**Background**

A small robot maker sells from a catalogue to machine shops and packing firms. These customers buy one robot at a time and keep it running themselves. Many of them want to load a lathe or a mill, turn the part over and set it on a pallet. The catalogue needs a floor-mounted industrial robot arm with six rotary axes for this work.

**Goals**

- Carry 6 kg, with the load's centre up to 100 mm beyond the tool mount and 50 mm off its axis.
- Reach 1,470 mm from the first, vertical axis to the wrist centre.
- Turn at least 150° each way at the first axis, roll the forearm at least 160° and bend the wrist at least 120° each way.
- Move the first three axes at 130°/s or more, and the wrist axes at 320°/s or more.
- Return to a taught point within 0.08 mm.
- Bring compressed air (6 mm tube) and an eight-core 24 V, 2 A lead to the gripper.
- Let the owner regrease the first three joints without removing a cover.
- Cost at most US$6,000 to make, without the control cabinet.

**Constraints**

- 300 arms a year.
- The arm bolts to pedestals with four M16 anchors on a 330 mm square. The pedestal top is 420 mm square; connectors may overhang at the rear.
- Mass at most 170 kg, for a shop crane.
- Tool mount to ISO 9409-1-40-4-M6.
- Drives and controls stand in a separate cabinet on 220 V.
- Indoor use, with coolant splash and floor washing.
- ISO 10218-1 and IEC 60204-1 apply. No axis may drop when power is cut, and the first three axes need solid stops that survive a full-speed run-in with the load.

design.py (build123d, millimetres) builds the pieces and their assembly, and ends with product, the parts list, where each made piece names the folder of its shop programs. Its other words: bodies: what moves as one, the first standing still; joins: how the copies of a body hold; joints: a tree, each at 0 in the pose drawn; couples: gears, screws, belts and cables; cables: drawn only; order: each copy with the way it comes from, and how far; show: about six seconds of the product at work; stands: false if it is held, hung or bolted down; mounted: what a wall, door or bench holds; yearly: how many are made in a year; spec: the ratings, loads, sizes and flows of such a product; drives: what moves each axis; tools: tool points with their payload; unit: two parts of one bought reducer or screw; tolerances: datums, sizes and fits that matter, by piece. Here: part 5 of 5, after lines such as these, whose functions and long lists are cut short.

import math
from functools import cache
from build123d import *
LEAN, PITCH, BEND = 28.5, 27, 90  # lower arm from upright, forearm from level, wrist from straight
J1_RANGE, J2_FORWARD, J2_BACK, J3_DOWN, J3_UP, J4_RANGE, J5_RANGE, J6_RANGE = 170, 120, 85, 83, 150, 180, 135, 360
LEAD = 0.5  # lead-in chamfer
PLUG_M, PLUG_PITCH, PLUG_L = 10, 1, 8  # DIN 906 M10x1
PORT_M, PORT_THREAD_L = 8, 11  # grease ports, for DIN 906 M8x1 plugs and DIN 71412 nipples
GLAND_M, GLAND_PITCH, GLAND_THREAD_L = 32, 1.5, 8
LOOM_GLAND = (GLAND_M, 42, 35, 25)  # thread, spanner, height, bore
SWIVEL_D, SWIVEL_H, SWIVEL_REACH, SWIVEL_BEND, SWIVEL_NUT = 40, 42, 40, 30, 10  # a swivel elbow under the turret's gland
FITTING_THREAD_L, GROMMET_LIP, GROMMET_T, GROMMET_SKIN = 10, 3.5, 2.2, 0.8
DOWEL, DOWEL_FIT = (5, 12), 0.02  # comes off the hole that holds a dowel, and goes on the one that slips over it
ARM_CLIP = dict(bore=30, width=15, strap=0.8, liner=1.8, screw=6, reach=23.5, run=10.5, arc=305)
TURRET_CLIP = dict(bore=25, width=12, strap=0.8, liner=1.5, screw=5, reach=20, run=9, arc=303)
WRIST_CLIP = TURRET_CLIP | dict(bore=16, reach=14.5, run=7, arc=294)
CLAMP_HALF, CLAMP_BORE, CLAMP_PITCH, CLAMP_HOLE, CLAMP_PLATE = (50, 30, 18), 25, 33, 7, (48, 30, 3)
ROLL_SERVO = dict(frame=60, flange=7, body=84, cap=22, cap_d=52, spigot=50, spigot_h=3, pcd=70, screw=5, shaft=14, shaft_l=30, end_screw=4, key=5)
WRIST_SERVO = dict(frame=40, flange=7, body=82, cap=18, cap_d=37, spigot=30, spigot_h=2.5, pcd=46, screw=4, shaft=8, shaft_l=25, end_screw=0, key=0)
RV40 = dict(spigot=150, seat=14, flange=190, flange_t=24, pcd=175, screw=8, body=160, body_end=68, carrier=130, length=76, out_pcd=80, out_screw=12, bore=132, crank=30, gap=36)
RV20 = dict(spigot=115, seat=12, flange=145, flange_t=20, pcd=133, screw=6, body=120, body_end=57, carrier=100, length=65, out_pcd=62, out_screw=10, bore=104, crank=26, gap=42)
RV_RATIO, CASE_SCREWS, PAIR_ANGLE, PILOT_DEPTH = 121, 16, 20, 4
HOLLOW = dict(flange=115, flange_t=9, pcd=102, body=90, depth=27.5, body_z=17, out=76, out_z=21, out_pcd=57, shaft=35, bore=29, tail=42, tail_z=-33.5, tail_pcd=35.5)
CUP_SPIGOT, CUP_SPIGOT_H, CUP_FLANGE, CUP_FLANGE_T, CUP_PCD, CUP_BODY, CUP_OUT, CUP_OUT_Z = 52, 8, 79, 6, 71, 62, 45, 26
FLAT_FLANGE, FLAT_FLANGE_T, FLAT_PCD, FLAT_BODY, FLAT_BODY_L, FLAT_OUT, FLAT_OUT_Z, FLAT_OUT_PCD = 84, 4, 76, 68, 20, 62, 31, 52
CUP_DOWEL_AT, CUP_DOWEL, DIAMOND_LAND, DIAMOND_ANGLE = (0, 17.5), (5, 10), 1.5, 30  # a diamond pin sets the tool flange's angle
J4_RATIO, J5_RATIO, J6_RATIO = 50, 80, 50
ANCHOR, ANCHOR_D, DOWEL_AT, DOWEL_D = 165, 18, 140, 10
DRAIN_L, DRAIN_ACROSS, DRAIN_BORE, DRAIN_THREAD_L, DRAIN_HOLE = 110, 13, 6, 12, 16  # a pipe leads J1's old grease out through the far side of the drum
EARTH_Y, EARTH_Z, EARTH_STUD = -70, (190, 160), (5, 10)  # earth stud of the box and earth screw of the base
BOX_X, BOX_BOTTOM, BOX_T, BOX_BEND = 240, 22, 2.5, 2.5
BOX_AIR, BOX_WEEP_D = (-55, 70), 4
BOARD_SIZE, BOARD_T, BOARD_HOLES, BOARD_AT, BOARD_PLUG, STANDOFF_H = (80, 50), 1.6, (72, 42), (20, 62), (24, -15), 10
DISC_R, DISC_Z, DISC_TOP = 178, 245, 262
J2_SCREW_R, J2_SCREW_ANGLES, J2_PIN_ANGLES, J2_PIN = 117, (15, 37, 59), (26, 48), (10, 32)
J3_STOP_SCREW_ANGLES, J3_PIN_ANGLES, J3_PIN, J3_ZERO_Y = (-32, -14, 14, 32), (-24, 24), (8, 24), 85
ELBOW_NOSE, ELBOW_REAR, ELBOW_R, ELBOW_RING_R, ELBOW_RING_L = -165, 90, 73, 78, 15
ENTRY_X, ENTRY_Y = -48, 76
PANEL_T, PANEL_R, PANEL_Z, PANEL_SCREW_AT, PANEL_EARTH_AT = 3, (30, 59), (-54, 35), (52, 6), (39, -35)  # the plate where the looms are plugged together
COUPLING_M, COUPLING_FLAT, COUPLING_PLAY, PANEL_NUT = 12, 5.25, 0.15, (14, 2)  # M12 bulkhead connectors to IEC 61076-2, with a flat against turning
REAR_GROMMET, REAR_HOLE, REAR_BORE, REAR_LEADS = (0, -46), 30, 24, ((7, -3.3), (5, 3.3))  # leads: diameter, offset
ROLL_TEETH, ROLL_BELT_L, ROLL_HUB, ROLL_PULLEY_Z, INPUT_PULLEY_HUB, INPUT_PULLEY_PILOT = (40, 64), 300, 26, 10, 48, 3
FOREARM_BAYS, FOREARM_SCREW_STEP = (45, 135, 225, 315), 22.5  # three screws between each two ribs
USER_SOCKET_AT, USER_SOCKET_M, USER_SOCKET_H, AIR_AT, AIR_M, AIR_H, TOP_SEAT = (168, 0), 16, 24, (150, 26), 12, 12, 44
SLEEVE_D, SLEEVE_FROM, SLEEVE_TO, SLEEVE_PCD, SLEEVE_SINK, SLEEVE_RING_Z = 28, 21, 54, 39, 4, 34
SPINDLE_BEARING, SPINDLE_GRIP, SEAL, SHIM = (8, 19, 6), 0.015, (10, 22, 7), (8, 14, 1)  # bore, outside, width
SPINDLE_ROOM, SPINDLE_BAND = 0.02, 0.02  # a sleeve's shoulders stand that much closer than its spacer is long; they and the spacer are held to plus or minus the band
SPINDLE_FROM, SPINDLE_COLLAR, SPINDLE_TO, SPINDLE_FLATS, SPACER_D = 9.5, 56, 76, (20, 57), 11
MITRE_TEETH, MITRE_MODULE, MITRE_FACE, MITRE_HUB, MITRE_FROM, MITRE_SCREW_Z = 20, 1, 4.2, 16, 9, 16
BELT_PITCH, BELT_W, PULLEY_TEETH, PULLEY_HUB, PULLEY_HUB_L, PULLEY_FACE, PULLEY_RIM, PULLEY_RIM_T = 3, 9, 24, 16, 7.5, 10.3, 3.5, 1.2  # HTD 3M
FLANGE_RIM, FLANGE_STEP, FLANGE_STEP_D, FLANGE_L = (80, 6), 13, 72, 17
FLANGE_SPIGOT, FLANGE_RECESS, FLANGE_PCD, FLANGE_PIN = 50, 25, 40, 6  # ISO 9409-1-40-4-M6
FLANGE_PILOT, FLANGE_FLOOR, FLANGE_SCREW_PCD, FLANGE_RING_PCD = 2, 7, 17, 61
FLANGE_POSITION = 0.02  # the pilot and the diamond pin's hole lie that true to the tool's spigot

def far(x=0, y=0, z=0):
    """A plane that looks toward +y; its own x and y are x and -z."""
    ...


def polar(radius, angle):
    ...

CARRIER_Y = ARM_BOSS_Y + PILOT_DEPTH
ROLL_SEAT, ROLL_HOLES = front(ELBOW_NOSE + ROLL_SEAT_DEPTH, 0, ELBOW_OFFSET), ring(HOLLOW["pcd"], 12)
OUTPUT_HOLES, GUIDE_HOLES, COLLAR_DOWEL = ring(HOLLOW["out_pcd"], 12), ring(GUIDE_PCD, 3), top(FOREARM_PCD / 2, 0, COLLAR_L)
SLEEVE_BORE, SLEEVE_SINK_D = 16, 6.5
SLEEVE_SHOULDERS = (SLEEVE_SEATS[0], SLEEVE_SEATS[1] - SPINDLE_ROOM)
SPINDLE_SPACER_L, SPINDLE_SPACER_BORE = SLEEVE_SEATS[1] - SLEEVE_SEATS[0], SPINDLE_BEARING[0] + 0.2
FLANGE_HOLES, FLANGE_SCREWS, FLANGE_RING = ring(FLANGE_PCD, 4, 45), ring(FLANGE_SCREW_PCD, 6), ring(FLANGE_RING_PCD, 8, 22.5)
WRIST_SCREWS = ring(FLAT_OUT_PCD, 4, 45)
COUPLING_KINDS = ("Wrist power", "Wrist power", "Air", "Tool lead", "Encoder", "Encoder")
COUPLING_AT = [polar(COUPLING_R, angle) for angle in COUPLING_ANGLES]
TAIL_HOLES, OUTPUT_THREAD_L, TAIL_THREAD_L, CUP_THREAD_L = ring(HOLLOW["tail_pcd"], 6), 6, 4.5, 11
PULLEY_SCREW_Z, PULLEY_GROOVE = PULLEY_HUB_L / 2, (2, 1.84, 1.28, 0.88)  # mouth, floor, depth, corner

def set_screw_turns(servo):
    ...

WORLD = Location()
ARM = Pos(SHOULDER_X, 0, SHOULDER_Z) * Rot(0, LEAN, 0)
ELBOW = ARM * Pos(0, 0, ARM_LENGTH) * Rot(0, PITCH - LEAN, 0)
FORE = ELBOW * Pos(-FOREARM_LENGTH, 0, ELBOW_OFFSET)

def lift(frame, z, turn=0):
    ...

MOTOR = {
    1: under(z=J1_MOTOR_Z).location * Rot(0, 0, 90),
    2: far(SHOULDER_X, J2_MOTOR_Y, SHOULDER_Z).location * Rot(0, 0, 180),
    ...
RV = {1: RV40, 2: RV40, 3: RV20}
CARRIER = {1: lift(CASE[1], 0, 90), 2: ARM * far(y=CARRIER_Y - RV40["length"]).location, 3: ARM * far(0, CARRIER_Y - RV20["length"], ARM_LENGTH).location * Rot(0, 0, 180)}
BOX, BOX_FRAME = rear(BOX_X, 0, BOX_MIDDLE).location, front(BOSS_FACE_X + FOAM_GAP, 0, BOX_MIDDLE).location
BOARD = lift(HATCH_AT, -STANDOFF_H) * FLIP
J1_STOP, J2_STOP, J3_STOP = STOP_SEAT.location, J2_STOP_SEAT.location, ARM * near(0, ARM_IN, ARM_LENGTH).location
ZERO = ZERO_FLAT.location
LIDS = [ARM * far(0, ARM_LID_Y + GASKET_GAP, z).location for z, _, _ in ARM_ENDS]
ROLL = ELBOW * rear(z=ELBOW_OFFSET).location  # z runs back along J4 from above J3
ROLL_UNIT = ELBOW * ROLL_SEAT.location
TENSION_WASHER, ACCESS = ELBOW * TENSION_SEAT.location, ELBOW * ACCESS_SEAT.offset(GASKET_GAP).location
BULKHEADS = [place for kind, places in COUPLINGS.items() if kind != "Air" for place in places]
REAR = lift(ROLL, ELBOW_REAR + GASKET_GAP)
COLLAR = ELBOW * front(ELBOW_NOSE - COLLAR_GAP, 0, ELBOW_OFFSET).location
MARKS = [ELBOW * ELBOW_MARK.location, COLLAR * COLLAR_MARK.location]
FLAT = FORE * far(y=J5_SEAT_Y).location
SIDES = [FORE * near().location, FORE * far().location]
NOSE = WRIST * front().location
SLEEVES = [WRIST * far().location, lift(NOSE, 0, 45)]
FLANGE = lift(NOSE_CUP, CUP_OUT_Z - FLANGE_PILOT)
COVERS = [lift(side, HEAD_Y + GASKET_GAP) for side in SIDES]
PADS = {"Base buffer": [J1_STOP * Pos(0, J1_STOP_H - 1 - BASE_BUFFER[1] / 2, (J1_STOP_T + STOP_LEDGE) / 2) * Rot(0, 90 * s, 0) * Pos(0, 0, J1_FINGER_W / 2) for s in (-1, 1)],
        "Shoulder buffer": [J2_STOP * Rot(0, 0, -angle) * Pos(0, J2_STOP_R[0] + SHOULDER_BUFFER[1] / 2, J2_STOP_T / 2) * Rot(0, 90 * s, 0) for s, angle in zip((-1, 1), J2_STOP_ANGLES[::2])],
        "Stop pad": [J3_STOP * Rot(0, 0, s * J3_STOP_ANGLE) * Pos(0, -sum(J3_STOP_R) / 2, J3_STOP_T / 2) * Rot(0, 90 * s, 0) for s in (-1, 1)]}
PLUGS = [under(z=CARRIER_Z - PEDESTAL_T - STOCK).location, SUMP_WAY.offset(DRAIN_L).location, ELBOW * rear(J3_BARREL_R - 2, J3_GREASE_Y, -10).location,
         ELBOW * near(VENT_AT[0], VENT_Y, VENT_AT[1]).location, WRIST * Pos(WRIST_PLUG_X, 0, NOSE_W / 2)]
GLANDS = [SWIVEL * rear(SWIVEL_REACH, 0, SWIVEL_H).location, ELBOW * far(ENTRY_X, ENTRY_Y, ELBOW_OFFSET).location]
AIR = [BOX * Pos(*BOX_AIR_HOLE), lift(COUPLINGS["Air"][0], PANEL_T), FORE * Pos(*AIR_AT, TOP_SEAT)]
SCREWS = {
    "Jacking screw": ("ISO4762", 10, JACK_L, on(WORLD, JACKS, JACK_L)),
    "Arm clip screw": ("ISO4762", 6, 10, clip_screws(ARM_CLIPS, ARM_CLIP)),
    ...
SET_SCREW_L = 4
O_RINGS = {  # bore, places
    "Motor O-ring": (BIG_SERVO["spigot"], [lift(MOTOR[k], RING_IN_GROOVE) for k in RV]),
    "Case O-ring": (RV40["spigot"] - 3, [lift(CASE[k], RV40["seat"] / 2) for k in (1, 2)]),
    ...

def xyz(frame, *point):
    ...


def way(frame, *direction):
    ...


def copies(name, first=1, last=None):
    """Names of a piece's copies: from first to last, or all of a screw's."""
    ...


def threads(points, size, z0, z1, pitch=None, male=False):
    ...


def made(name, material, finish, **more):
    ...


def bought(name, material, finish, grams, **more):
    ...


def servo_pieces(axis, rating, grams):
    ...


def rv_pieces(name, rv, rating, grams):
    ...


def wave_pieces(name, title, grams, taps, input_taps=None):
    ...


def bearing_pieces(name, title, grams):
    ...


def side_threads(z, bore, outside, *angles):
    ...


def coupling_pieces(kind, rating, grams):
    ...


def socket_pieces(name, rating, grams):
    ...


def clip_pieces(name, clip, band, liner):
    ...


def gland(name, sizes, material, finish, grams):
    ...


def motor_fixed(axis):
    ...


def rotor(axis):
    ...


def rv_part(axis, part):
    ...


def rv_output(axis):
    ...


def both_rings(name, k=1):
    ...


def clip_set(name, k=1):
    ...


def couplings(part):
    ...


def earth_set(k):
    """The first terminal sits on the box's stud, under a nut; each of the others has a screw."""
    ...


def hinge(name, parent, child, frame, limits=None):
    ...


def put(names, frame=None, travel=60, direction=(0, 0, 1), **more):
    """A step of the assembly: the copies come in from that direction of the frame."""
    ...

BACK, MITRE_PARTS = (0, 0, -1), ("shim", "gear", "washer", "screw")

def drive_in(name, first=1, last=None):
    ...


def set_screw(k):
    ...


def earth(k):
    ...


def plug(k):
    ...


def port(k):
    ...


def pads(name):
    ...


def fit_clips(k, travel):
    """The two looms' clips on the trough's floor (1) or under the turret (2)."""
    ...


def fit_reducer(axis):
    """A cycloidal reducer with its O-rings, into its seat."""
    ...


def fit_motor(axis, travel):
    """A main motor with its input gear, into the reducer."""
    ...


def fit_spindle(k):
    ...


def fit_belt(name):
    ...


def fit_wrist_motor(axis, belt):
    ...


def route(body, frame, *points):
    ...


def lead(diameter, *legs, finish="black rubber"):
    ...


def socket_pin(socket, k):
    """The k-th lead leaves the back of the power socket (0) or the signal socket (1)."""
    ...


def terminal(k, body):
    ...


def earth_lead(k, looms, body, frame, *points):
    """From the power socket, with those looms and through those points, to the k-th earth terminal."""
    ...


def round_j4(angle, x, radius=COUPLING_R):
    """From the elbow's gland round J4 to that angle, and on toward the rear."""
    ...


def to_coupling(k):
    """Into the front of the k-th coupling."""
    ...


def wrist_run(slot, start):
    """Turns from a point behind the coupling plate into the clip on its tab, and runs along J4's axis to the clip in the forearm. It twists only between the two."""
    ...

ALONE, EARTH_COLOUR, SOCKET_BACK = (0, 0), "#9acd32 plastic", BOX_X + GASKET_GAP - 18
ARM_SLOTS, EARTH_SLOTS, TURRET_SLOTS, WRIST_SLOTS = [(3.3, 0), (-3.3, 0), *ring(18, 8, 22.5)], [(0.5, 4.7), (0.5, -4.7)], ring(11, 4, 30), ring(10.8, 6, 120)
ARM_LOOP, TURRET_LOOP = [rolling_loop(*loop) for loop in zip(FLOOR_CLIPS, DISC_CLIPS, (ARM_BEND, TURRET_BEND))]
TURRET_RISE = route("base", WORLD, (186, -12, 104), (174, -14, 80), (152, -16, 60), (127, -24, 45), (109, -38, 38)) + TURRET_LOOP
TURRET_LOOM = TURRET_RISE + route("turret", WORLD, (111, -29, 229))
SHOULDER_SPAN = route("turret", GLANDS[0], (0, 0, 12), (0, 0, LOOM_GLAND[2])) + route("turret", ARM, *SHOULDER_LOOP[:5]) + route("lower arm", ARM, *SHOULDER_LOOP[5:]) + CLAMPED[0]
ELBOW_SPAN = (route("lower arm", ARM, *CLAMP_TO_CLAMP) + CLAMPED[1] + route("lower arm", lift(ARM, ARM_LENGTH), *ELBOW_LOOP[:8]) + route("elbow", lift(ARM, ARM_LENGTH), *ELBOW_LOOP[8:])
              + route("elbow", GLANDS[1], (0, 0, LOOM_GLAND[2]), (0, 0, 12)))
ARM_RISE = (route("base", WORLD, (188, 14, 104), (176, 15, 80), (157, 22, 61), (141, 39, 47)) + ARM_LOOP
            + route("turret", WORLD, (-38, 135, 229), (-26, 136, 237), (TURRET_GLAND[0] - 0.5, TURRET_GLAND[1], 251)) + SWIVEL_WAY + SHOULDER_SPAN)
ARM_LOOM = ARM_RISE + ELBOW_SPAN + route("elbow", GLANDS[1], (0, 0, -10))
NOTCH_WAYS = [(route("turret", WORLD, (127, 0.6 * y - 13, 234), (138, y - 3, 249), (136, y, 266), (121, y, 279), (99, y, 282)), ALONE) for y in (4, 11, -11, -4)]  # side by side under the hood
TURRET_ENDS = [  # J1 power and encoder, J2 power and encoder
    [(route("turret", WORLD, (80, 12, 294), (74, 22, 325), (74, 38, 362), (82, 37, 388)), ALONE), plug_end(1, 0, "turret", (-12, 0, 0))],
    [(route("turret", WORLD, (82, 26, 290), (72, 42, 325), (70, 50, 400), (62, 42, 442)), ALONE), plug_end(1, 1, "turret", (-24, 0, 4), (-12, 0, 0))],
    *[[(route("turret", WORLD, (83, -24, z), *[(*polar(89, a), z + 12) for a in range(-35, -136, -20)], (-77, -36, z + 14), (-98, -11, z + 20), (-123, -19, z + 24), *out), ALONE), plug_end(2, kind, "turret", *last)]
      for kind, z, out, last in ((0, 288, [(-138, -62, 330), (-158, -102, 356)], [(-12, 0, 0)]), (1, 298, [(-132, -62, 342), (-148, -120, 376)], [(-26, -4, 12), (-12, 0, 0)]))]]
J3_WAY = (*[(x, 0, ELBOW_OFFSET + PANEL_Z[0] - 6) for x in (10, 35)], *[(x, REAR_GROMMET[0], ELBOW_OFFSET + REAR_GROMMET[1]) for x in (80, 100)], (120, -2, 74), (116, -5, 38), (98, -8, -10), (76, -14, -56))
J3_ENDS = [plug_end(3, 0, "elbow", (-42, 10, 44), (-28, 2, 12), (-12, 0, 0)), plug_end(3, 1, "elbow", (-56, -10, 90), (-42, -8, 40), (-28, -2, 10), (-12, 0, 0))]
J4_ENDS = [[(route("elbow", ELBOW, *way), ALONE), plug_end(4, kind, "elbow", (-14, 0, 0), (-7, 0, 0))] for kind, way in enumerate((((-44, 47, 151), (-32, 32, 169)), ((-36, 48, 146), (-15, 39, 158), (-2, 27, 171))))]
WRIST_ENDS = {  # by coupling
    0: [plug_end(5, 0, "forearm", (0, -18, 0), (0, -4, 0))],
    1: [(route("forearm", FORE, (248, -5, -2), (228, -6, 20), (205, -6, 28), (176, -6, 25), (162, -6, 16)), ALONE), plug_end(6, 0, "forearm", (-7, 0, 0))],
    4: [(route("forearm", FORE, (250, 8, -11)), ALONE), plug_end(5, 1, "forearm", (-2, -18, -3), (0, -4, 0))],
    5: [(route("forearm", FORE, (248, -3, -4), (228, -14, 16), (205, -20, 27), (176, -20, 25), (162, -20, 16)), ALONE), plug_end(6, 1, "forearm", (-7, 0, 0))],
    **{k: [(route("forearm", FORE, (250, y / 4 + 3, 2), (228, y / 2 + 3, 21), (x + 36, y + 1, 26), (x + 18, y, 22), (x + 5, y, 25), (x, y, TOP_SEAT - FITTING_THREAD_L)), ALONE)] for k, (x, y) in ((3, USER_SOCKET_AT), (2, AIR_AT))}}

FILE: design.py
BATTERY_SLACK = ((206, 36, 52), (204, 14, 40), (206, -12, 44), (212, -24, 68), (214, -8, 94), (214, 28, 102))  # lets the hatch come out
AIR_START = route("base", WORLD, (BOX_X - FITTING_THREAD_L, *BOX_AIR), (BOX_X - 22, BOX_AIR[0], BOX_AIR[1] + 4), (208, -52, 96), (204, -38, 128), (198, -12, 136)), ALONE
AIR_COLOUR = "blue plastic"

# Supply: the cabinet's six servo drives (3 x 220 V PWM), its 24 V 3 A brake supply, and 5 V 0.2 A from each drive for its encoder.
# The stop button at the cabinet opens the drives' contactor and the brake relays; the brakes then close by their springs.
# Power socket, a lead of three phases, earth and a brake pair to each motor:
#   J1, J2   drives 1, 2   7.5 A, 22 A peak, brake 0.6 A   40 A contacts   8 mm lead, 1.5 mm2
#   J3       drive 3       5 A, 15 A peak, brake 0.6 A     40 A contacts   7 mm lead, 1 mm2
#   J4       drive 4       1.6 A, 5 A peak, brake 0.3 A    10 A contacts   5 mm lead, 0.3 mm2
#   J5, J6   drives 5, 6   1.1 A, 3.3 A peak, brake 0.25 A 10 A contacts   5 mm lead, 0.3 mm2, each through a 5 A coupling in the elbow
# That fills the nine 40 A contacts and 21 of the 24 small ones. The drives fuse and limit these currents. The motors' earth cores go to the socket's earth bar,
# which also has a 1.5 mm2 lead each to a bare seat on the box, the base, the lower arm, the turret and the elbow's coupling plate; one more runs from that
# plate to the forearm. The wrist holds nothing electric.
# Signal socket, one size shorter, so that the cabinet's two cables can't be swapped: a screened 5 mm lead to each encoder (5 V, RS-485 pair, battery pair),
# and one with eight cores (24 V 2 A, tool inputs and outputs) to the tool socket. The battery board feeds 3.6 V, 0.3 mA, to the six battery pairs.
# A 6 mm air line runs from the union in the box, through one in the coupling plate, to the one on the forearm.
# The leads are made up and tested as three looms, to the turret, to the elbow and to the wrist; their contacts clip into the sockets' inserts, and the glands' inserts are split.
# The wrist loom twists 400 degrees a metre each way: its leads are robot torsion cable, rated for 450 degrees on half a metre.
CABLES = [
    *[lead((8, 5)[k % 2], socket_pin(k % 2, k // 2), (TURRET_LOOM, TURRET_SLOTS[k]), NOTCH_WAYS[k], *end) for k, end in enumerate(TURRET_ENDS)],
    *[lead(5, socket_pin(k, 3), (ARM_LOOM, ARM_SLOTS[2 + k]), *end) for k, end in enumerate(J4_ENDS)],
    *[lead(5, socket_pin(*pin), (ARM_LOOM, ARM_SLOTS[slot]), to_coupling(k)) for k, pin, slot in ((0, (0, 4), 4), (1, (0, 5), 5), (3, (1, 6), 8), (4, (1, 4), 6), (5, (1, 5), 7))],
    lead(6, AIR_START, (ARM_LOOM, ARM_SLOTS[9]), to_coupling(2), finish=AIR_COLOUR),
    *[lead(d, socket_pin(k, 2), (ARM_LOOM, ARM_SLOTS[k]), (round_j4(y - 90, ENTRY_X + 6 * k, PANEL_R[1] - 2) + route("elbow", ELBOW * Pos(0, y), *J3_WAY), ALONE), J3_ENDS[k]) for k, (d, y) in enumerate(REAR_LEADS)],
    *[lead(5, wrist_run(WRIST_SLOTS[k], COUPLING_AT[k]), *WRIST_ENDS[k]) for k, kind in enumerate(COUPLING_KINDS) if kind != "Air"],
    lead(6, (route("elbow", AIR[1], (0, 0, AIR_H)), ALONE), wrist_run(WRIST_SLOTS[2], COUPLING_AT[2]), *WRIST_ENDS[2], finish=AIR_COLOUR),
    lead(3, (route("base", BOARD, (*BOARD_PLUG, 8), (*BOARD_PLUG, 16)) + route("base", WORLD, *BATTERY_SLACK, (208, 52, 110), (210, 56, 126), (SOCKET_BACK, 56, 132)), ALONE)),
    earth_lead(0, [], "base", WORLD, (210, -32, 189), (216, -39, 190), (228, -41, 190)),
    earth_lead(1, [], "base", WORLD, (200, -34, 166), (194, -48, 126), (188, -66, 122)),
    earth_lead(2, [(route("base", WORLD, (200, -16, 160)), ALONE), (ARM_RISE, EARTH_SLOTS[0])], "lower arm", ARM, (-19, 177, 208), (-24, 171, 226), (-29, 166, 242)),
    earth_lead(3, [(route("base", WORLD, (200, -24, 156)), ALONE), (TURRET_RISE, (0, 8.3))], "turret", WORLD, (104, -20, 234), (112, 8, 239)),
    earth_lead(4, [(route("base", WORLD, (200, -18, 152)), ALONE), (ARM_LOOM, EARTH_SLOTS[1])], "elbow", ROLL, (48, 4, -40), (26, 4, -14), (19, 0, 8), (19, -2, 21), (22, -8, 29)),
    lead(3, (terminal(5, "elbow")[::-1] + route("elbow", ROLL, (-22, -11, 34), (-21, -9, 42)), ALONE), wrist_run(ALONE, (-21, -9)),
         (route("forearm", FORE, (252, 6, -4), (232, 30, 6), (218, 50, 6), (206, 58, 2)) + terminal(6, "forearm"), ALONE), finish=EARTH_COLOUR),
    *[lead(clip["bore"], (loop, ALONE), finish="zinc steel") for clip, loop in ((ARM_CLIP, ARM_LOOP), (TURRET_CLIP, TURRET_LOOP))],
    lead(CLAMP_BORE, (SHOULDER_SPAN + ELBOW_SPAN, ALONE)),
]

PANEL_NUTS = copies("Panel nut", 1, len(BULKHEADS))
WHITE, GREY_RUBBER = "#eeeeee paint", "light grey rubber"
BLACK_SCREWS = ("Motor screw", "Roll motor screw", "Wrist motor screw", "Elbow cover screw", "Forearm screw", "Cup screw")
product = {
    "name": "Six-axis industrial robot arm, 6 kg",
    "yearly": 300,
    "pieces": {
        **made("Base", "cast iron", WHITE),
        **made("Turret", "aluminium A356", WHITE),  # the A356 castings are heat-treated to T6 before machining
        **made("Lower arm", "aluminium A356", WHITE),
        **made("Elbow housing", "aluminium A356", WHITE),
        **made("Forearm", "aluminium A356", WHITE),
        **made("Wrist body", "aluminium 6061-T6", WHITE),
        **made("Tool flange", "steel C45", "blackened steel"),
        **made("Connector box", "steel DC01", WHITE),
        **made("Box frame", "steel DC01", WHITE),
        **made("Box gasket", "foam", "black rubber"),
        **made("Battery hatch", "aluminium 5052-H32", WHITE),
        **made("Battery board", "FR4", "green plastic"),
        **made("Cable hood", "PA12", "black plastic"),
        **made("Duct collar", "aluminium 6061-T6", "aluminium"),
        **made("Base stop", "steel C45", WHITE),
        **made("Shoulder stop", "steel C45", WHITE),
        **made("Zero block", "aluminium 6061-T6", WHITE),
        **made("Elbow stop", "aluminium 6061-T6", WHITE),
        **{name: piece for part in (*PADS, "Hatch gasket", "Hub gasket", "Elbow gasket", "Access gasket", "Belt gasket") for name, piece in made(part, "rubber NBR", GREY_RUBBER).items()},
        **made("Motor adapter", "aluminium A356", WHITE),
        **made("Hub cover", "aluminium 5052-H32", WHITE),
        **made("Elbow cover", "aluminium 5052-H32", WHITE),
        **made("Access cover", "aluminium 5052-H32", WHITE),
        **made("Motor cradle", "aluminium 6061-T6", "aluminium"),
        **made("Coupling plate", "mild steel S235", "zinc steel"),
        **made("Guide tube", "acetal (POM)", "white plastic"),
        **made("Loom stay", "steel DC01", "zinc steel"),
        **made("Roll collar", "aluminium 6061-T6", WHITE),
        **made("Zero mark", "aluminium 6061-T6", WHITE),
        **made("Motor mount", "mild steel S235", "zinc steel"),
        **made("Spindle sleeve", "aluminium 7075-T6", "aluminium"),
        **made("Wrist spindle", "alloy steel 42CrMo4", "bright steel"),
        **made("Spindle spacer", "free-cutting steel 11SMnPb30", "bright steel"),
        **made("Belt cover", "ABS", "#2c68bd plastic"),
        **servo_pieces(1, "1.5 kW 4.8 N m", 7400),
        **servo_pieces(3, "1 kW 3.2 N m", 6000),
        **servo_pieces(4, "200 W 0.64 N m", 1300),
        **servo_pieces(5, "100 W 0.32 N m", 620),
        **rv_pieces("Main reducer", RV40, "size 40, 412 N m", 9300),
        **rv_pieces("Elbow reducer", RV20, "size 20, 167 N m", 4700),
        **wave_pieces("Roll reducer", f"size 25 with hollow shaft and output spigot, {J4_RATIO} to 1, 39 N m, bore {HOLLOW['bore']}", (1428, 420, 200), threads(OUTPUT_HOLES, 4, HOLLOW["out_z"], HOLLOW["out_z"] - OUTPUT_THREAD_L),
                      threads(TAIL_HOLES, 3, HOLLOW["tail_z"], HOLLOW["tail_z"] + TAIL_THREAD_L)),
        **wave_pieces("Bend reducer", f"flat unit 20, {J5_RATIO} to 1, 24 N m", (380, 300, 110), threads(WRIST_SCREWS, 5, FLAT_OUT_Z, FLAT_OUT_Z - 9)),
        **wave_pieces("Flange reducer", f"cup unit 17, {J6_RATIO} to 1, 16 N m", (380, 190, 90), threads(FLANGE_SCREWS, 4, CUP_OUT_Z, CUP_OUT_Z - CUP_THREAD_L)),
        **bearing_pieces("Fork bearing", "thin section bearing 50 x 65 x 7, radial, sealed, C3, 6.1 kN", 52),
        **bearing_pieces("Spindle bearing", "ball bearing 698-2RS, 8 x 19 x 6", 7),
        "Roll pulley": bought("timing pulley HTD 3M, 40 teeth, 9 mm belt, bore 14 with keyway", "aluminium 6061", "aluminium", 40, threads=side_threads(PULLEY_SCREW_Z, ROLL_SERVO["shaft"], ROLL_HUB, *set_screw_turns(ROLL_SERVO))),
        "Input pulley": bought("timing pulley HTD 3M, 64 teeth, 9 mm belt, bored and drilled by its seller for the hollow unit", "aluminium 6061", "aluminium", 115),
        "Pulley": bought("timing pulley HTD 3M, 24 teeth, 9 mm belt, bore 8", "aluminium 6061", "aluminium", 14, threads=side_threads(PULLEY_SCREW_Z, WRIST_SERVO["shaft"], PULLEY_HUB, *set_screw_turns(WRIST_SERVO))),
        "Roll belt": bought("timing belt round-tooth 3 mm, 9 wide, endless, 300 long, 100 teeth", "rubber", "black rubber", 6, flexible=True),
        "Bend belt": bought("timing belt round-tooth 3 mm, 9 wide, endless, 450 long, 150 teeth", "rubber", "black rubber", 9, flexible=True),
        "Flange belt": bought("timing belt round-tooth 3 mm, 9 wide, endless, 330 long, 110 teeth", "rubber", "black rubber", 7, flexible=True),
        "Mitre gear": bought("mitre gear module 1, 20 teeth, bore 8, hardened", "hardened steel", "blackened steel", 16, threads=side_threads(MITRE_SCREW_Z, SPINDLE_BEARING[0], MITRE_HUB, 0)),
        "Mitre shim": bought("shim ring 8 x 14 x 1, steel, DIN 988", "steel", "bright steel", 0.8),  # picked in steps of 0.1 to set the mesh
        "Mitre washer": {"bought": "ISO7089 M5"},
        "Lip seal": bought("rotary shaft seal 10 x 22 x 7, type A, nbr", "rubber NBR", "black rubber", 4.6),
        "Dowel": {"bought": f"ISO2338 {DOWEL[0]}x{DOWEL[1]}"},
        **{name: bought(f"hardened dowel pin {d} m6 x {length}, steel, ISO 8734", "hardened steel", "bright steel", grams) for name, (d, length), grams in (("Stop pin", J2_PIN, 19.5), ("Elbow stop pin", J3_PIN, 9.4))},
        "Flange dowel": bought(f"diamond dowel pin {CUP_DOWEL[0]} m6 x {CUP_DOWEL[1]}, steel, hardened and ground", "hardened steel", "bright steel", 1.3),  # its lands lie square to the radius, so it leaves the centring to the pilot
        "Carrier washer": {"bought": "ISO7089 M12"},
        "Elbow carrier washer": {"bought": "ISO7089 M10"},
        "Cradle washer": {"bought": "ISO7089 M5"},
        "Tension washer": {"bought": "NYLON M4"},  # seals the screw's hole
        "Forearm washer": {"bought": "ISO7089 M5", "finish": "blackened steel"},
        "Base stop washer": {"bought": "ISO7089 M10"},
        "Eye washer": bought("thick washer DIN 7349 M10, 25 x 4, steel", "steel", WHITE, 12.7),
        "Jacking nut": {"bought": "ISO4035 M10"},
        "Grease plug": bought("taper screw plug DIN906 M10x1, steel, hexagon socket 5", "steel", "zinc steel", 4, threads=threads([(0, 0)], PLUG_M, 0, -PLUG_L, PLUG_PITCH, True)),
        "Port plug": bought("taper screw plug DIN906 M8x1, steel, hexagon socket 4", "steel", "zinc steel", 2.7, threads=threads([(0, 0)], PORT_M, 0, -PLUG_L, PLUG_PITCH, True)),
        "Drain pipe": bought(f"hexagon grease extension M10x1, male and female, {DRAIN_L} long", "steel", "zinc steel", 104,
                             threads=threads([(0, 0)], PLUG_M, 0, -DRAIN_THREAD_L, PLUG_PITCH, True) + threads([(0, 0)], PLUG_M, DRAIN_L, DRAIN_L - PLUG_L - 2, PLUG_PITCH)),
        "Set screw": {"bought": f"ISO4026 M4x{SET_SCREW_L}"},
        "Lifting eye": bought("eye bolt DIN580 M10, 230 kg, steel C15E", "steel", WHITE, 105, threads=threads([(0, 0)], 10, 0, -17, male=True)),
        "Loom gland": gland("wide-range cable gland, entry M32 x 1.5, split insert for 18 to 25 mm", LOOM_GLAND, "PA6", "black plastic", 42),
        "Swivel elbow": bought("swivel elbow 90 degrees for cable glands, M32 x 1.5 male and female, with locking nut", "PA6", "black plastic", 62, threads=threads([(0, 0)], GLAND_M, 0, -GLAND_THREAD_L, GLAND_PITCH, True)
                               + [{"male": False, "d": GLAND_M, "pitch": GLAND_PITCH, "from": [SWIVEL_REACH, 0, SWIVEL_H], "to": [SWIVEL_REACH - GLAND_THREAD_L - 1, 0, SWIVEL_H]}]),
        **clip_pieces("Arm", ARM_CLIP, 14, 4.1),
        **clip_pieces("Turret", TURRET_CLIP, 8.5, 2.3),
        **clip_pieces("Wrist", WRIST_CLIP, 6.4, 1.6),
        "Clip nut": {"bought": "ISO4032 M5"},
        "Loom clamp half": bought(f"block clamp half DIN 3015-1, group 3, smooth bore {CLAMP_BORE}", "PP", "black plastic", 12),
        "Loom clamp plate": bought("cover plate DIN 3015-1, group 3", "steel", "zinc steel", 32),
        "Elbow grommet": bought("rubber grommet, blind, slit, for a 30 mm hole, 30 x 24, 2 mm panel", "rubber", "black rubber", 4.7),
        **socket_pieces("Power socket", "16 B, modular, 9 contacts of 40 A, 24 of 10 A and earth, 250 V", 290),
        **socket_pieces("Signal socket", "10 B, 42 pins and earth, 250 V 10 A", 210),
        **coupling_pieces("Wrist power", "power, M-coded, 6 pins, 250 V 5 A", 18),
        **coupling_pieces("Encoder", "X-coded, screened, 8 pins, 30 V 0.5 A", 18),
        **coupling_pieces("Tool lead", "A-coded, 8 pins, 30 V 2 A", 18),
        "Panel nut": bought("thin panel nut M12x1, hexagon 14, 2 thick, brass", "brass", "nickel", 1.1, threads=threads([(0, 0)], COUPLING_M, 0, PANEL_NUT[1], 1)),
        "Box nut": {"bought": "CLINCH M4"},
        "Earth washer": {"bought": "ISO7089 M5"},
        "Earth terminal": bought("crimp ring terminal M5, blue, 1.5-2.5 mm2", "copper, tinned", "tin", 0.85),
        "Earth stud": {"bought": f"STUD M{EARTH_STUD[0]}x{EARTH_STUD[1]}"},
        "Earth nut": {"bought": "ISO4032 M5"},
        "Stand-off": bought(f"hexagon standoff M3 x {STANDOFF_H}, tapped through", "brass", "brass", 1.6, threads=threads([(0, 0)], 3, 0, STANDOFF_H)),
        "Tool socket": bought("circular connector socket M16, 8 pins, 30 V 2 A, keyed", "PA6", "black plastic", 12, threads=threads([(0, 0)], USER_SOCKET_M, 0, -FITTING_THREAD_L, 1.5, True)),
        "Air union": bought("push-in bulkhead union M12x1, 6 mm tube, 10 bar", "brass", "nickel", 14, threads=threads([(0, 0)], AIR_M, 0, -FITTING_THREAD_L, 1, True)),
        "Air union nut": {"bought": "ISO4035 M12x1"},
        **{name: {"bought": f"ORING {bore}x2"} for name, (bore, _) in O_RINGS.items()},
        **{name: {"bought": f"{standard} M{size}x{length}", "finish": "blackened steel" if name in BLACK_SCREWS else "zinc steel"} for name, (standard, size, length, _) in SCREWS.items()},
    },
    "bodies": {
        "base": ["Base-1"],
        "turret": ["Turret-1", "Cable hood-1", "Duct collar-1", "Shoulder stop-1", "Zero block-1", "Swivel elbow-1", "Loom gland-1", *copies("Shoulder buffer", 1, 2), *copies("Stop pin", 1, 2), *copies("Dowel", 1, 2), *copies("Motor adapter", 1, 2),
                   *copies("Lifting eye", 1, 2), *copies("Eye washer", 1, 2), *copies("Port plug", 1, 2), *clip_set("Arm", 2), *clip_set("Turret", 2), "Arm clip screw-2", "Clamp screw-2",
                   *motor_fixed(1), *motor_fixed(2), rv_part(1, "case"), rv_part(2, "case"), *copies("Motor O-ring", 1, 2), *copies("Case O-ring", 1, 2),
                   *copies("Case screw"), *copies("Motor screw", 1, 8), *copies("Hood screw"), *copies("Shoulder stop screw"), *copies("Zero block screw"), *earth_set(4)],
        "lower arm": ["Lower arm-1", "Elbow stop-1", *copies("Stop pad", 1, 2), *copies("Elbow stop pin", 1, 2), *copies("Hub cover", 1, 2), *copies("Hub gasket", 1, 2), *copies("Port plug", 3, 4),
                      *copies("Loom clamp half", 1, 4), *copies("Loom clamp plate", 1, 2), *copies("Loom clamp screw"),
                      *rv_output(2), *rv_output(3), *copies("Carrier O-ring", 2, 3), *copies("Carrier washer", 1, 6), *copies("Elbow carrier washer", 1, 6), *earth_set(3),
                      *copies("Carrier screw", 7), *copies("Elbow carrier screw"), *copies("Elbow stop screw"), *copies("Hub cover screw")],
        "elbow": ["Elbow housing-1", "Zero mark-1", "Elbow cover-1", "Elbow gasket-1", "Motor cradle-1", "Roll belt-1", "Coupling plate-1", *couplings("socket"), *couplings("plug"), "Air union-2", "Air union nut-2", "Loom gland-2", "Elbow grommet-1",
                  *copies("Grease plug", 3, 4), *motor_fixed(3), *motor_fixed(4), rv_part(3, "case"), "Roll reducer housing-1", "Motor O-ring-3", "Elbow case O-ring-1", *copies("Cradle washer", 1, 4),
                  *copies("Elbow case screw"), *copies("Motor screw", 9), *copies("Roll reducer screw"), *copies("Roll motor screw"), *copies("Cradle screw"), *copies("Coupling plate screw"), *copies("Elbow cover screw"),
                  "Tension washer-1", "Tension screw-1", "Access cover-1", "Access gasket-1", *copies("Access cover screw"), *PANEL_NUTS, *clip_set("Wrist", 2), "Clamp screw-4", "Clip nut-2", *earth_set(5), *earth_set(6)],
        "forearm": ["Forearm-1", "Roll reducer flexspline-1", "Roll collar-1", "Zero mark-2", "Dowel-3", "Guide tube-1", "Loom stay-1", *clip_set("Wrist"), "Clamp screw-3", "Clip nut-1", "Fork bearing outer ring-1", "Wrist stop screw-1",
                    "Bend reducer housing-1", "Bend belt-1", "Flange belt-1", "Tool socket-1", "Air union-3", *motor_fixed(5), *motor_fixed(6), *copies("Motor mount", 1, 2), *copies("Belt cover", 1, 2), *copies("Belt gasket", 1, 2),
                    *copies("Collar screw"), *copies("Guide screw"), *copies("Forearm washer", 1, 12), *copies("Forearm screw"), *copies("Stay screw"), *copies("Bend reducer screw"), *copies("Wrist motor screw"), *copies("Mount screw"),
                    "Cover nose screw-1", *copies("Cover screw"), *earth_set(7)],
        "wrist": ["Wrist body-1", "Bend reducer flexspline-1", "Flange reducer housing-1", "Fork bearing inner ring-1", "Wrist O-ring-1", "Cup O-ring-1", "Grease plug-5", *copies("Port plug", 5, 6), *copies("Spindle sleeve", 1, 2),
                  *copies("Sleeve O-ring", 1, 2), *copies("Lip seal", 1, 2), *copies("Spindle bearing outer ring", 1, 4), *copies("Wrist screw"), *copies("Sleeve screw"), *copies("Cup screw")],
        "flange": ["Tool flange-1", "Flange reducer flexspline-1", "Flange dowel-1", *copies("Flange screw")],
        **{f"J{k} rotor": [rotor(k), rv_part(k, "input gear"), f"Input gear screw-{k}"] for k in RV},
        "J4 rotor": [rotor(4), "Roll pulley-1", *copies("Set screw", 11, 12)],
        "J4 input": ["Roll reducer wave generator-1", "Input pulley-1", *copies("Input pulley screw")],
        "J5 rotor": [rotor(5), "Pulley-1", *copies("Set screw", 1, 2)],
        "J5 input": ["Bend reducer wave generator-1", "Pulley-2", *copies("Set screw", 3, 4)],
        "J6 rotor": [rotor(6), "Pulley-3", *copies("Set screw", 5, 6)],
        "J6 cross shaft": ["Wrist spindle-1", "Spindle spacer-1", "Pulley-4", *[f"Mitre {part}-1" for part in MITRE_PARTS], *copies("Set screw", 7, 9), *copies("Spindle bearing inner ring", 1, 2)],
        "J6 input": ["Wrist spindle-2", "Spindle spacer-2", *[f"Mitre {part}-2" for part in MITRE_PARTS], "Set screw-10", "Flange reducer wave generator-1", "Flange generator screw-1", *copies("Spindle bearing inner ring", 3, 4)],
    },
    "joins": [
        ["Box frame-1", "Connector box-1", "weld"],
        ["Box gasket-1", "Box frame-1", "glue"],
        ["Duct collar-1", "Turret-1", "glue"],
        ["Zero mark-1", "Elbow housing-1", "glue"],
        ["Zero mark-2", "Roll collar-1", "glue"],
        *[[pad, stop, "glue"] for name, stop in zip(PADS, ("Base stop-1", "Shoulder stop-1", "Elbow stop-1")) for pad in copies(name, 1, 2)],
        *[[f"Dowel-{k}", link, "press"] for k, link in enumerate(2 * ["Turret-1"] + ["Roll collar-1"], 1)],
        *[[pin, link, "press"] for name, link in (("Stop pin", "Turret-1"), ("Elbow stop pin", "Lower arm-1")) for pin in copies(name, 1, 2)],
        ["Flange dowel-1", "Tool flange-1", "press"],
        *[[nut, "Connector box-1", "press"] for nut in copies("Box nut", 1, 12)],
        ["Earth stud-1", "Connector box-1", "press"],
        *[[f"Lip seal-{k}", f"Spindle sleeve-{k}", "press"] for k in (1, 2)],
        ["Fork bearing inner ring-1", "Spindle sleeve-1", "glue"],  # retaining compound: a second press fit would take the thin bearing's play
        ["Fork bearing outer ring-1", "Forearm-1", "press"],
        *[[f"Spindle bearing outer ring-{k}", f"Spindle sleeve-{(k + 1) // 2}", "press"] for k in range(1, 5)],
    ],
    "joints": [
        hinge("J1", "base", "turret", lift(WORLD, DISC_Z), [-J1_RANGE, J1_RANGE]),
        hinge("J2", "turret", "lower arm", ARM * far(y=CARRIER_Y).location, [-J2_FORWARD - LEAN, J2_BACK - LEAN]),
        hinge("J3", "lower arm", "elbow", ELBOW * far(y=CARRIER_Y).location, [LEAN - PITCH - J3_DOWN, LEAN - PITCH + J3_UP]),  # the controller narrows J2, J3 and J5 together, to keep the wrist off the base and the floor
        hinge("J4", "elbow", "forearm", lift(ROLL, ELBOW_NOSE), [-J4_RANGE, J4_RANGE]),
        hinge("J5", "forearm", "wrist", SIDES[1], [BEND - J5_RANGE, BEND + J5_RANGE]),
        hinge("J6", "wrist", "flange", FLANGE, [-J6_RANGE, J6_RANGE]),
        *[hinge(f"J{k} rotor", body, f"J{k} rotor", MOTOR[k]) for k, body in zip(MOTOR, ("turret", "turret", "elbow", "elbow", "forearm", "forearm"))],
        hinge("J4 input", "elbow", "J4 input", lift(ROLL, ROLL_SEAT.origin.X)),
        hinge("J5 input", "forearm", "J5 input", FLAT),
        hinge("J6 cross shaft", "wrist", "J6 cross shaft", lift(SLEEVES[0], SLEEVE_FROM)),
        hinge("J6 input", "wrist", "J6 input", lift(NOSE, SLEEVE_FROM)),
    ],
    "couples": [
        *[{"follows": f"J{k} rotor", "drive": f"J{k}", "ratio": sense * RV_RATIO, "between": [rv_part(k, "input gear"), rv_part(k, "carrier")], "unit": True} for k, sense in ((1, 1), (2, 1), (3, -1))],
        {"follows": "J4 input", "drive": "J4", "ratio": -J4_RATIO, "between": ["Roll reducer wave generator-1", "Roll reducer flexspline-1"], "unit": True},
        {"follows": "J4 rotor", "drive": "J4 input", "between": ["Roll pulley-1", "Input pulley-1"], "belt": "Roll belt-1"},
        {"follows": "J5 input", "drive": "J5", "ratio": -J5_RATIO, "between": ["Bend reducer wave generator-1", "Bend reducer flexspline-1"], "unit": True},
        {"follows": "J5 rotor", "drive": "J5 input", "between": ["Pulley-1", "Pulley-2"], "belt": "Bend belt-1"},
        {"follows": "J6 input", "drive": "J6", "ratio": -J6_RATIO, "between": ["Flange reducer wave generator-1", "Flange reducer flexspline-1"], "unit": True},
        {"follows": "J6 cross shaft", "drive": "J6 input", "ratio": -1, "between": ["Mitre gear-1", "Mitre gear-2"]},
        {"follows": "J6 rotor", "drive": "J6 cross shaft", "between": ["Pulley-3", "Pulley-4"], "belt": "Flange belt-1"},  # when J5 bends, this motor also turns by the same angle to hold J6 still
    ],
    # Rated and peak torques: the motor's through its gearing (80 % cycloidal, 70 % strain wave, 97 % each belt and gear pair), or the reducer's limit if that is less.
    "drives": [{"joint": f"J{k}", "by": [motor_fixed(k)[1], rotor(k)], "rated": rated, "peak": peak, "speed": speed, "brake": True, **({"with": "J5"} if k == 6 else {})}
               for k, (rated, peak, speed) in enumerate(((412, 1029, 148), (412, 1029, 148), (167, 412, 148), (34, 98, 400), (17, 51, 356), (10.5, 31, 600)), 1)],
    "tools": [{"on": "Tool flange-1", "at": xyz(FLANGE, 0, 0, FLANGE_L), "payload_kg": 6}],
    "tolerances": {"Tool flange": {"general": "ISO 2768-mK", "datums": [[0, -CUP_DOWEL_AT[1], FLANGE_PILOT], [FLANGE_SPIGOT / 2, 0, (FLANGE_STEP + FLANGE_L) / 2]],
                                   "features": [{"at": at, "position": FLANGE_POSITION} for at in ([CUP_OUT / 2, 0, FLANGE_PILOT - LEAD], [*CUP_DOWEL_AT, 2 * FLANGE_PILOT])]},
                   "Spindle sleeve": {"general": "ISO 2768-mK", "features": [{"at": [(SLEEVE_BORE + SPINDLE_BEARING[1]) / 4, 0, z], "place": SPINDLE_BAND} for z in SLEEVE_SHOULDERS]},
                   "Spindle spacer": {"general": "ISO 2768-mK", "datums": [[SPACER_D / 2 - LEAD, 0, 0]], "features": [{"at": [SPACER_D / 2 - LEAD, 0, SPINDLE_SPACER_L], "place": SPINDLE_BAND}]}},
    "cables": CABLES,
    "order": [
        put("Base-1"), put(copies("Jacking nut", 1, 2), WORLD, 20), drive_in("Jacking screw"), plug(1), put("Drain pipe-1", PLUGS[1], DRAIN_L + 20), plug(2), *earth(2), *fit_clips(1, 240),
        {"group": "turret", "steps": [put("Turret-1"), put(copies("Stop pin", 1, 2), J2_STOP, 25), put(copies("Dowel", 1, 2), ZERO, 15), *earth(4), put("Duct collar-1", WORLD, 30), put("Motor adapter-1", MOTOR[1], 60), port(1), *fit_reducer(1),
                                      put(copies("Eye washer", 1, 2), WORLD, 15), put(copies("Lifting eye", 1, 2), WORLD, 25), put("Swivel elbow-1", WORLD, 20), put("Loom gland-1", GLANDS[0], 20), *fit_clips(2, 90)]},
        put("@turret", WORLD, 120), drive_in("Carrier screw", 1, 6),  # from below, with the base on its assembly stand
        put("Base stop-1", J1_STOP, 30), put(copies("Base stop washer", 1, 2), J1_STOP, 20), drive_in("Base stop screw"), *pads("Base buffer"),
        *fit_motor(1, 400),
        put("Motor adapter-2", MOTOR[2], 130), port(2), *fit_reducer(2), *fit_motor(2, 200),
        {"group": "shoulder stop", "steps": [put("Shoulder stop-1"), *pads("Shoulder buffer")]}, put("@shoulder stop", J2_STOP, 50), drive_in("Shoulder stop screw"),
        put("Zero block-1", ZERO, 20), drive_in("Zero block screw"),
        {"group": "lower arm", "steps": [put("Lower arm-1"), port(3), port(4), *earth(3), put(copies("Elbow stop pin", 1, 2), J3_STOP, 20), put("Elbow stop-1", J3_STOP, 30), drive_in("Elbow stop screw"), *pads("Stop pad")]},
        put("@lower arm", CARRIER[2], 100), put(copies("Carrier washer", 1, 6), CARRIER[2], 45), drive_in("Carrier screw", 7),

        {"group": "elbow", "steps": [
            put("Elbow housing-1"), put("Zero mark-1", MARKS[0], 10), plug(3), plug(4), put("Loom gland-2", GLANDS[1], 20),
            {"group": "J4 reducer", "steps": [put([f"Roll reducer {part}-1" for part in ("housing", "flexspline", "wave generator")]), put("Input pulley-1", ROLL, 20), drive_in("Input pulley screw")]},
            put("@J4 reducer", ROLL_UNIT, 80), drive_in("Roll reducer screw"),
            {"group": "J4 motor", "steps": [put([*motor_fixed(4), rotor(4)]), put("Motor cradle-1", MOTOR[4], 90), drive_in("Roll motor screw"), put("Roll pulley-1", MOTOR[4], 30), set_screw(11), set_screw(12)]},
            put("@J4 motor", path=[[3 * v for v in way(ELBOW, *BACK)], [220 * v for v in way(ROLL)]]), put("Tension washer-1", ELBOW, 10), drive_in("Tension screw"),
            fit_belt("Roll belt-1"), put(copies("Cradle washer", 1, 4), ROLL, 30), drive_in("Cradle screw"),  # the motor hangs low on its screw for the belt, and is then drawn up and locked
            put("Access gasket-1", ACCESS, 15), put("Access cover-1", ACCESS, 15), drive_in("Access cover screw"),
            {"group": "coupling plate", "steps": [put("Coupling plate-1"), put(couplings("socket"), ROLL, 20, BACK), put(PANEL_NUTS, ROLL, 15), put("Air union-2", ROLL, 15), put("Air union nut-2", ROLL, 15, BACK),
                                                  *earth(5), *earth(6), put(clip_set("Wrist", 2), ELBOW, 20), drive_in("Clamp screw", 4), put("Clip nut-2", ELBOW, 10, BACK)]},
            put("@coupling plate", ROLL, 100), drive_in("Coupling plate screw"), put(couplings("plug"), ROLL, 15),
            *fit_reducer(3), *fit_motor(3, 170)]},
        put("@elbow", CARRIER[3], 100, BACK), put(copies("Elbow carrier washer", 1, 6), CARRIER[3], 45), drive_in("Elbow carrier screw"),
        {"group": "collar", "steps": [put("Roll collar-1"), put("Zero mark-2", MARKS[1], 10), put("Dowel-3", COLLAR, 15), put("Guide tube-1", COLLAR, 120), drive_in("Guide screw")]}, put("@collar", COLLAR, 95), drive_in("Collar screw"),
        {"group": "wrist", "steps": [
            put("Wrist body-1"), plug(5), port(5), port(6), put("Wrist O-ring-1", SLEEVES[0], 30, BACK), *fit_spindle(2), put("Flange reducer wave generator-1", NOSE, 35), drive_in("Flange generator screw"),
            {"group": "J6 reducer", "steps": [put(["Flange reducer housing-1", "Flange reducer flexspline-1"]), put("Cup O-ring-1", NOSE, 15, BACK)]},
            put("@J6 reducer", NOSE, 30), drive_in("Cup screw"),
            {"group": "flange", "steps": [put("Tool flange-1"), put("Flange dowel-1", NOSE, 15, BACK)]}, put("@flange", NOSE, 20), drive_in("Flange screw")]},
        {"group": "forearm", "steps": [
            put("Forearm-1"),
            {"group": "loom stay", "steps": [put("Loom stay-1"), put(clip_set("Wrist"), FORE, 20), drive_in("Clamp screw", 3, 3), put("Clip nut-1", FORE, 15, BACK)]},
            put("@loom stay", path=[[length * v for v in way(FORE, *direction)] for length, direction in ((6, (0, 0, 1)), (62, (-1, 0, 0)), (70, (0, 1, 0)))]), drive_in("Stay screw"),
            *earth(7), put(["Tool socket-1", "Air union-3"], FORE, 20), put("@wrist", FORE, 120, (-1, 0, 0)), drive_in("Wrist stop screw"),
            put(["Bend reducer housing-1", "Bend reducer flexspline-1", "Bend reducer wave generator-1"], SIDES[0], 50), drive_in("Bend reducer screw"), drive_in("Wrist screw"),
            *fit_spindle(1), put(both_rings("Fork bearing"), SIDES[1], 40), *fit_wrist_motor(5, "Bend belt-1"), *fit_wrist_motor(6, "Flange belt-1")]},
        put("@forearm", COLLAR, 45),
        *[put(copies(f"Forearm {part}", 3 * k + 1, 3 * k + 3), path=[[25 * v for v in way(COLLAR)], [120 * v for v in way(FORE, 0, *polar(1, bay))]]) for k, bay in enumerate(FOREARM_BAYS) for part in ("washer", "screw")],
        *[put(f"Belt {part}-{k}", cover, 35) for k, cover in enumerate(COVERS, 1) for part in ("gasket", "cover")], drive_in("Cover nose screw"), drive_in("Cover screw", 1, 5), drive_in("Cover screw", 6),
        put("Elbow gasket-1", REAR, 20), {"group": "elbow cover", "steps": [put("Elbow cover-1"), put("Elbow grommet-1", REAR, 15)]}, put("@elbow cover", REAR, 20), drive_in("Elbow cover screw"),
        *[put(copies(f"Hub {part}", 1, 2), LIDS[0], 20) for part in ("gasket", "cover")], drive_in("Hub cover screw"),
        *[put(copies(f"Loom clamp {part}", k, k + 1), LIDS[0], 30) for part, k in (("half", 1), ("half", 3), ("plate", 1))], drive_in("Loom clamp screw"),
        put("Cable hood-1", WORLD, 60), drive_in("Hood screw"),
        {"group": "connector box", "steps": [
            put("Connector box-1"), put("Earth stud-1", BOX, 15), put(copies("Box nut", 1, 12), BOX, 15, BACK), put("Box frame-1", BOX_FRAME, 90), put("Box gasket-1", BOX_FRAME, 40),
            *[put([f"{name} socket-1", f"{name} socket gasket-1"], BOX, 30) for name in ("Power", "Signal")], drive_in("Socket screw"), put("Air union-1", BOX, 15), put("Air union nut-1", BOX, 15, BACK), *earth(1)]},
        put("@connector box", BOX, 60), drive_in("Box screw", 1, 3), drive_in("Box screw", 4), put("Hatch gasket-1", BOX, 15),
        {"group": "battery hatch", "steps": [put("Battery hatch-1"), put(copies("Stand-off", 1, 4), BOARD, 20), drive_in("Board screw", 1, 4), put("Battery board-1", BOARD, 20), drive_in("Board screw", 5)]},
        put("@battery hatch", BOX, 45), drive_in("Hatch screw"),
    ],
    "show": [
        {"move": {"J1": -45, "J2": -65, "J3": -5, "J5": 52}, "seconds": 1.3},
        {"move": {"J2": -78, "J3": 2, "J5": 58, "J6": 90}, "seconds": 0.7},
        {"move": {"J1": 20, "J2": -30, "J3": 10, "J4": 90, "J5": 40}, "seconds": 1.2},
        {"move": {"J1": 130, "J2": -70, "J3": 0, "J4": 0, "J5": 52, "J6": -180}, "seconds": 1.4},
        {"move": {"J1": 0, "J2": 0, "J3": 0, "J5": 0, "J6": 0}, "seconds": 1.6},
    ],
    "stands": False,
    "mounted": ["Base-1"],
    "spec": {"grams": 150000,
             "volts": 220, "loads": [{"on": "Tool flange-1", "newtons": 59, "way": [0, 0, -1], "at": xyz(FLANGE, 0, 0, FLANGE_L)}],
             "mates": [["Tool flange-1", f"PCD {FLANGE_PCD}"], ["Base-1", f"holes {2 * ANCHOR}"]]},
}
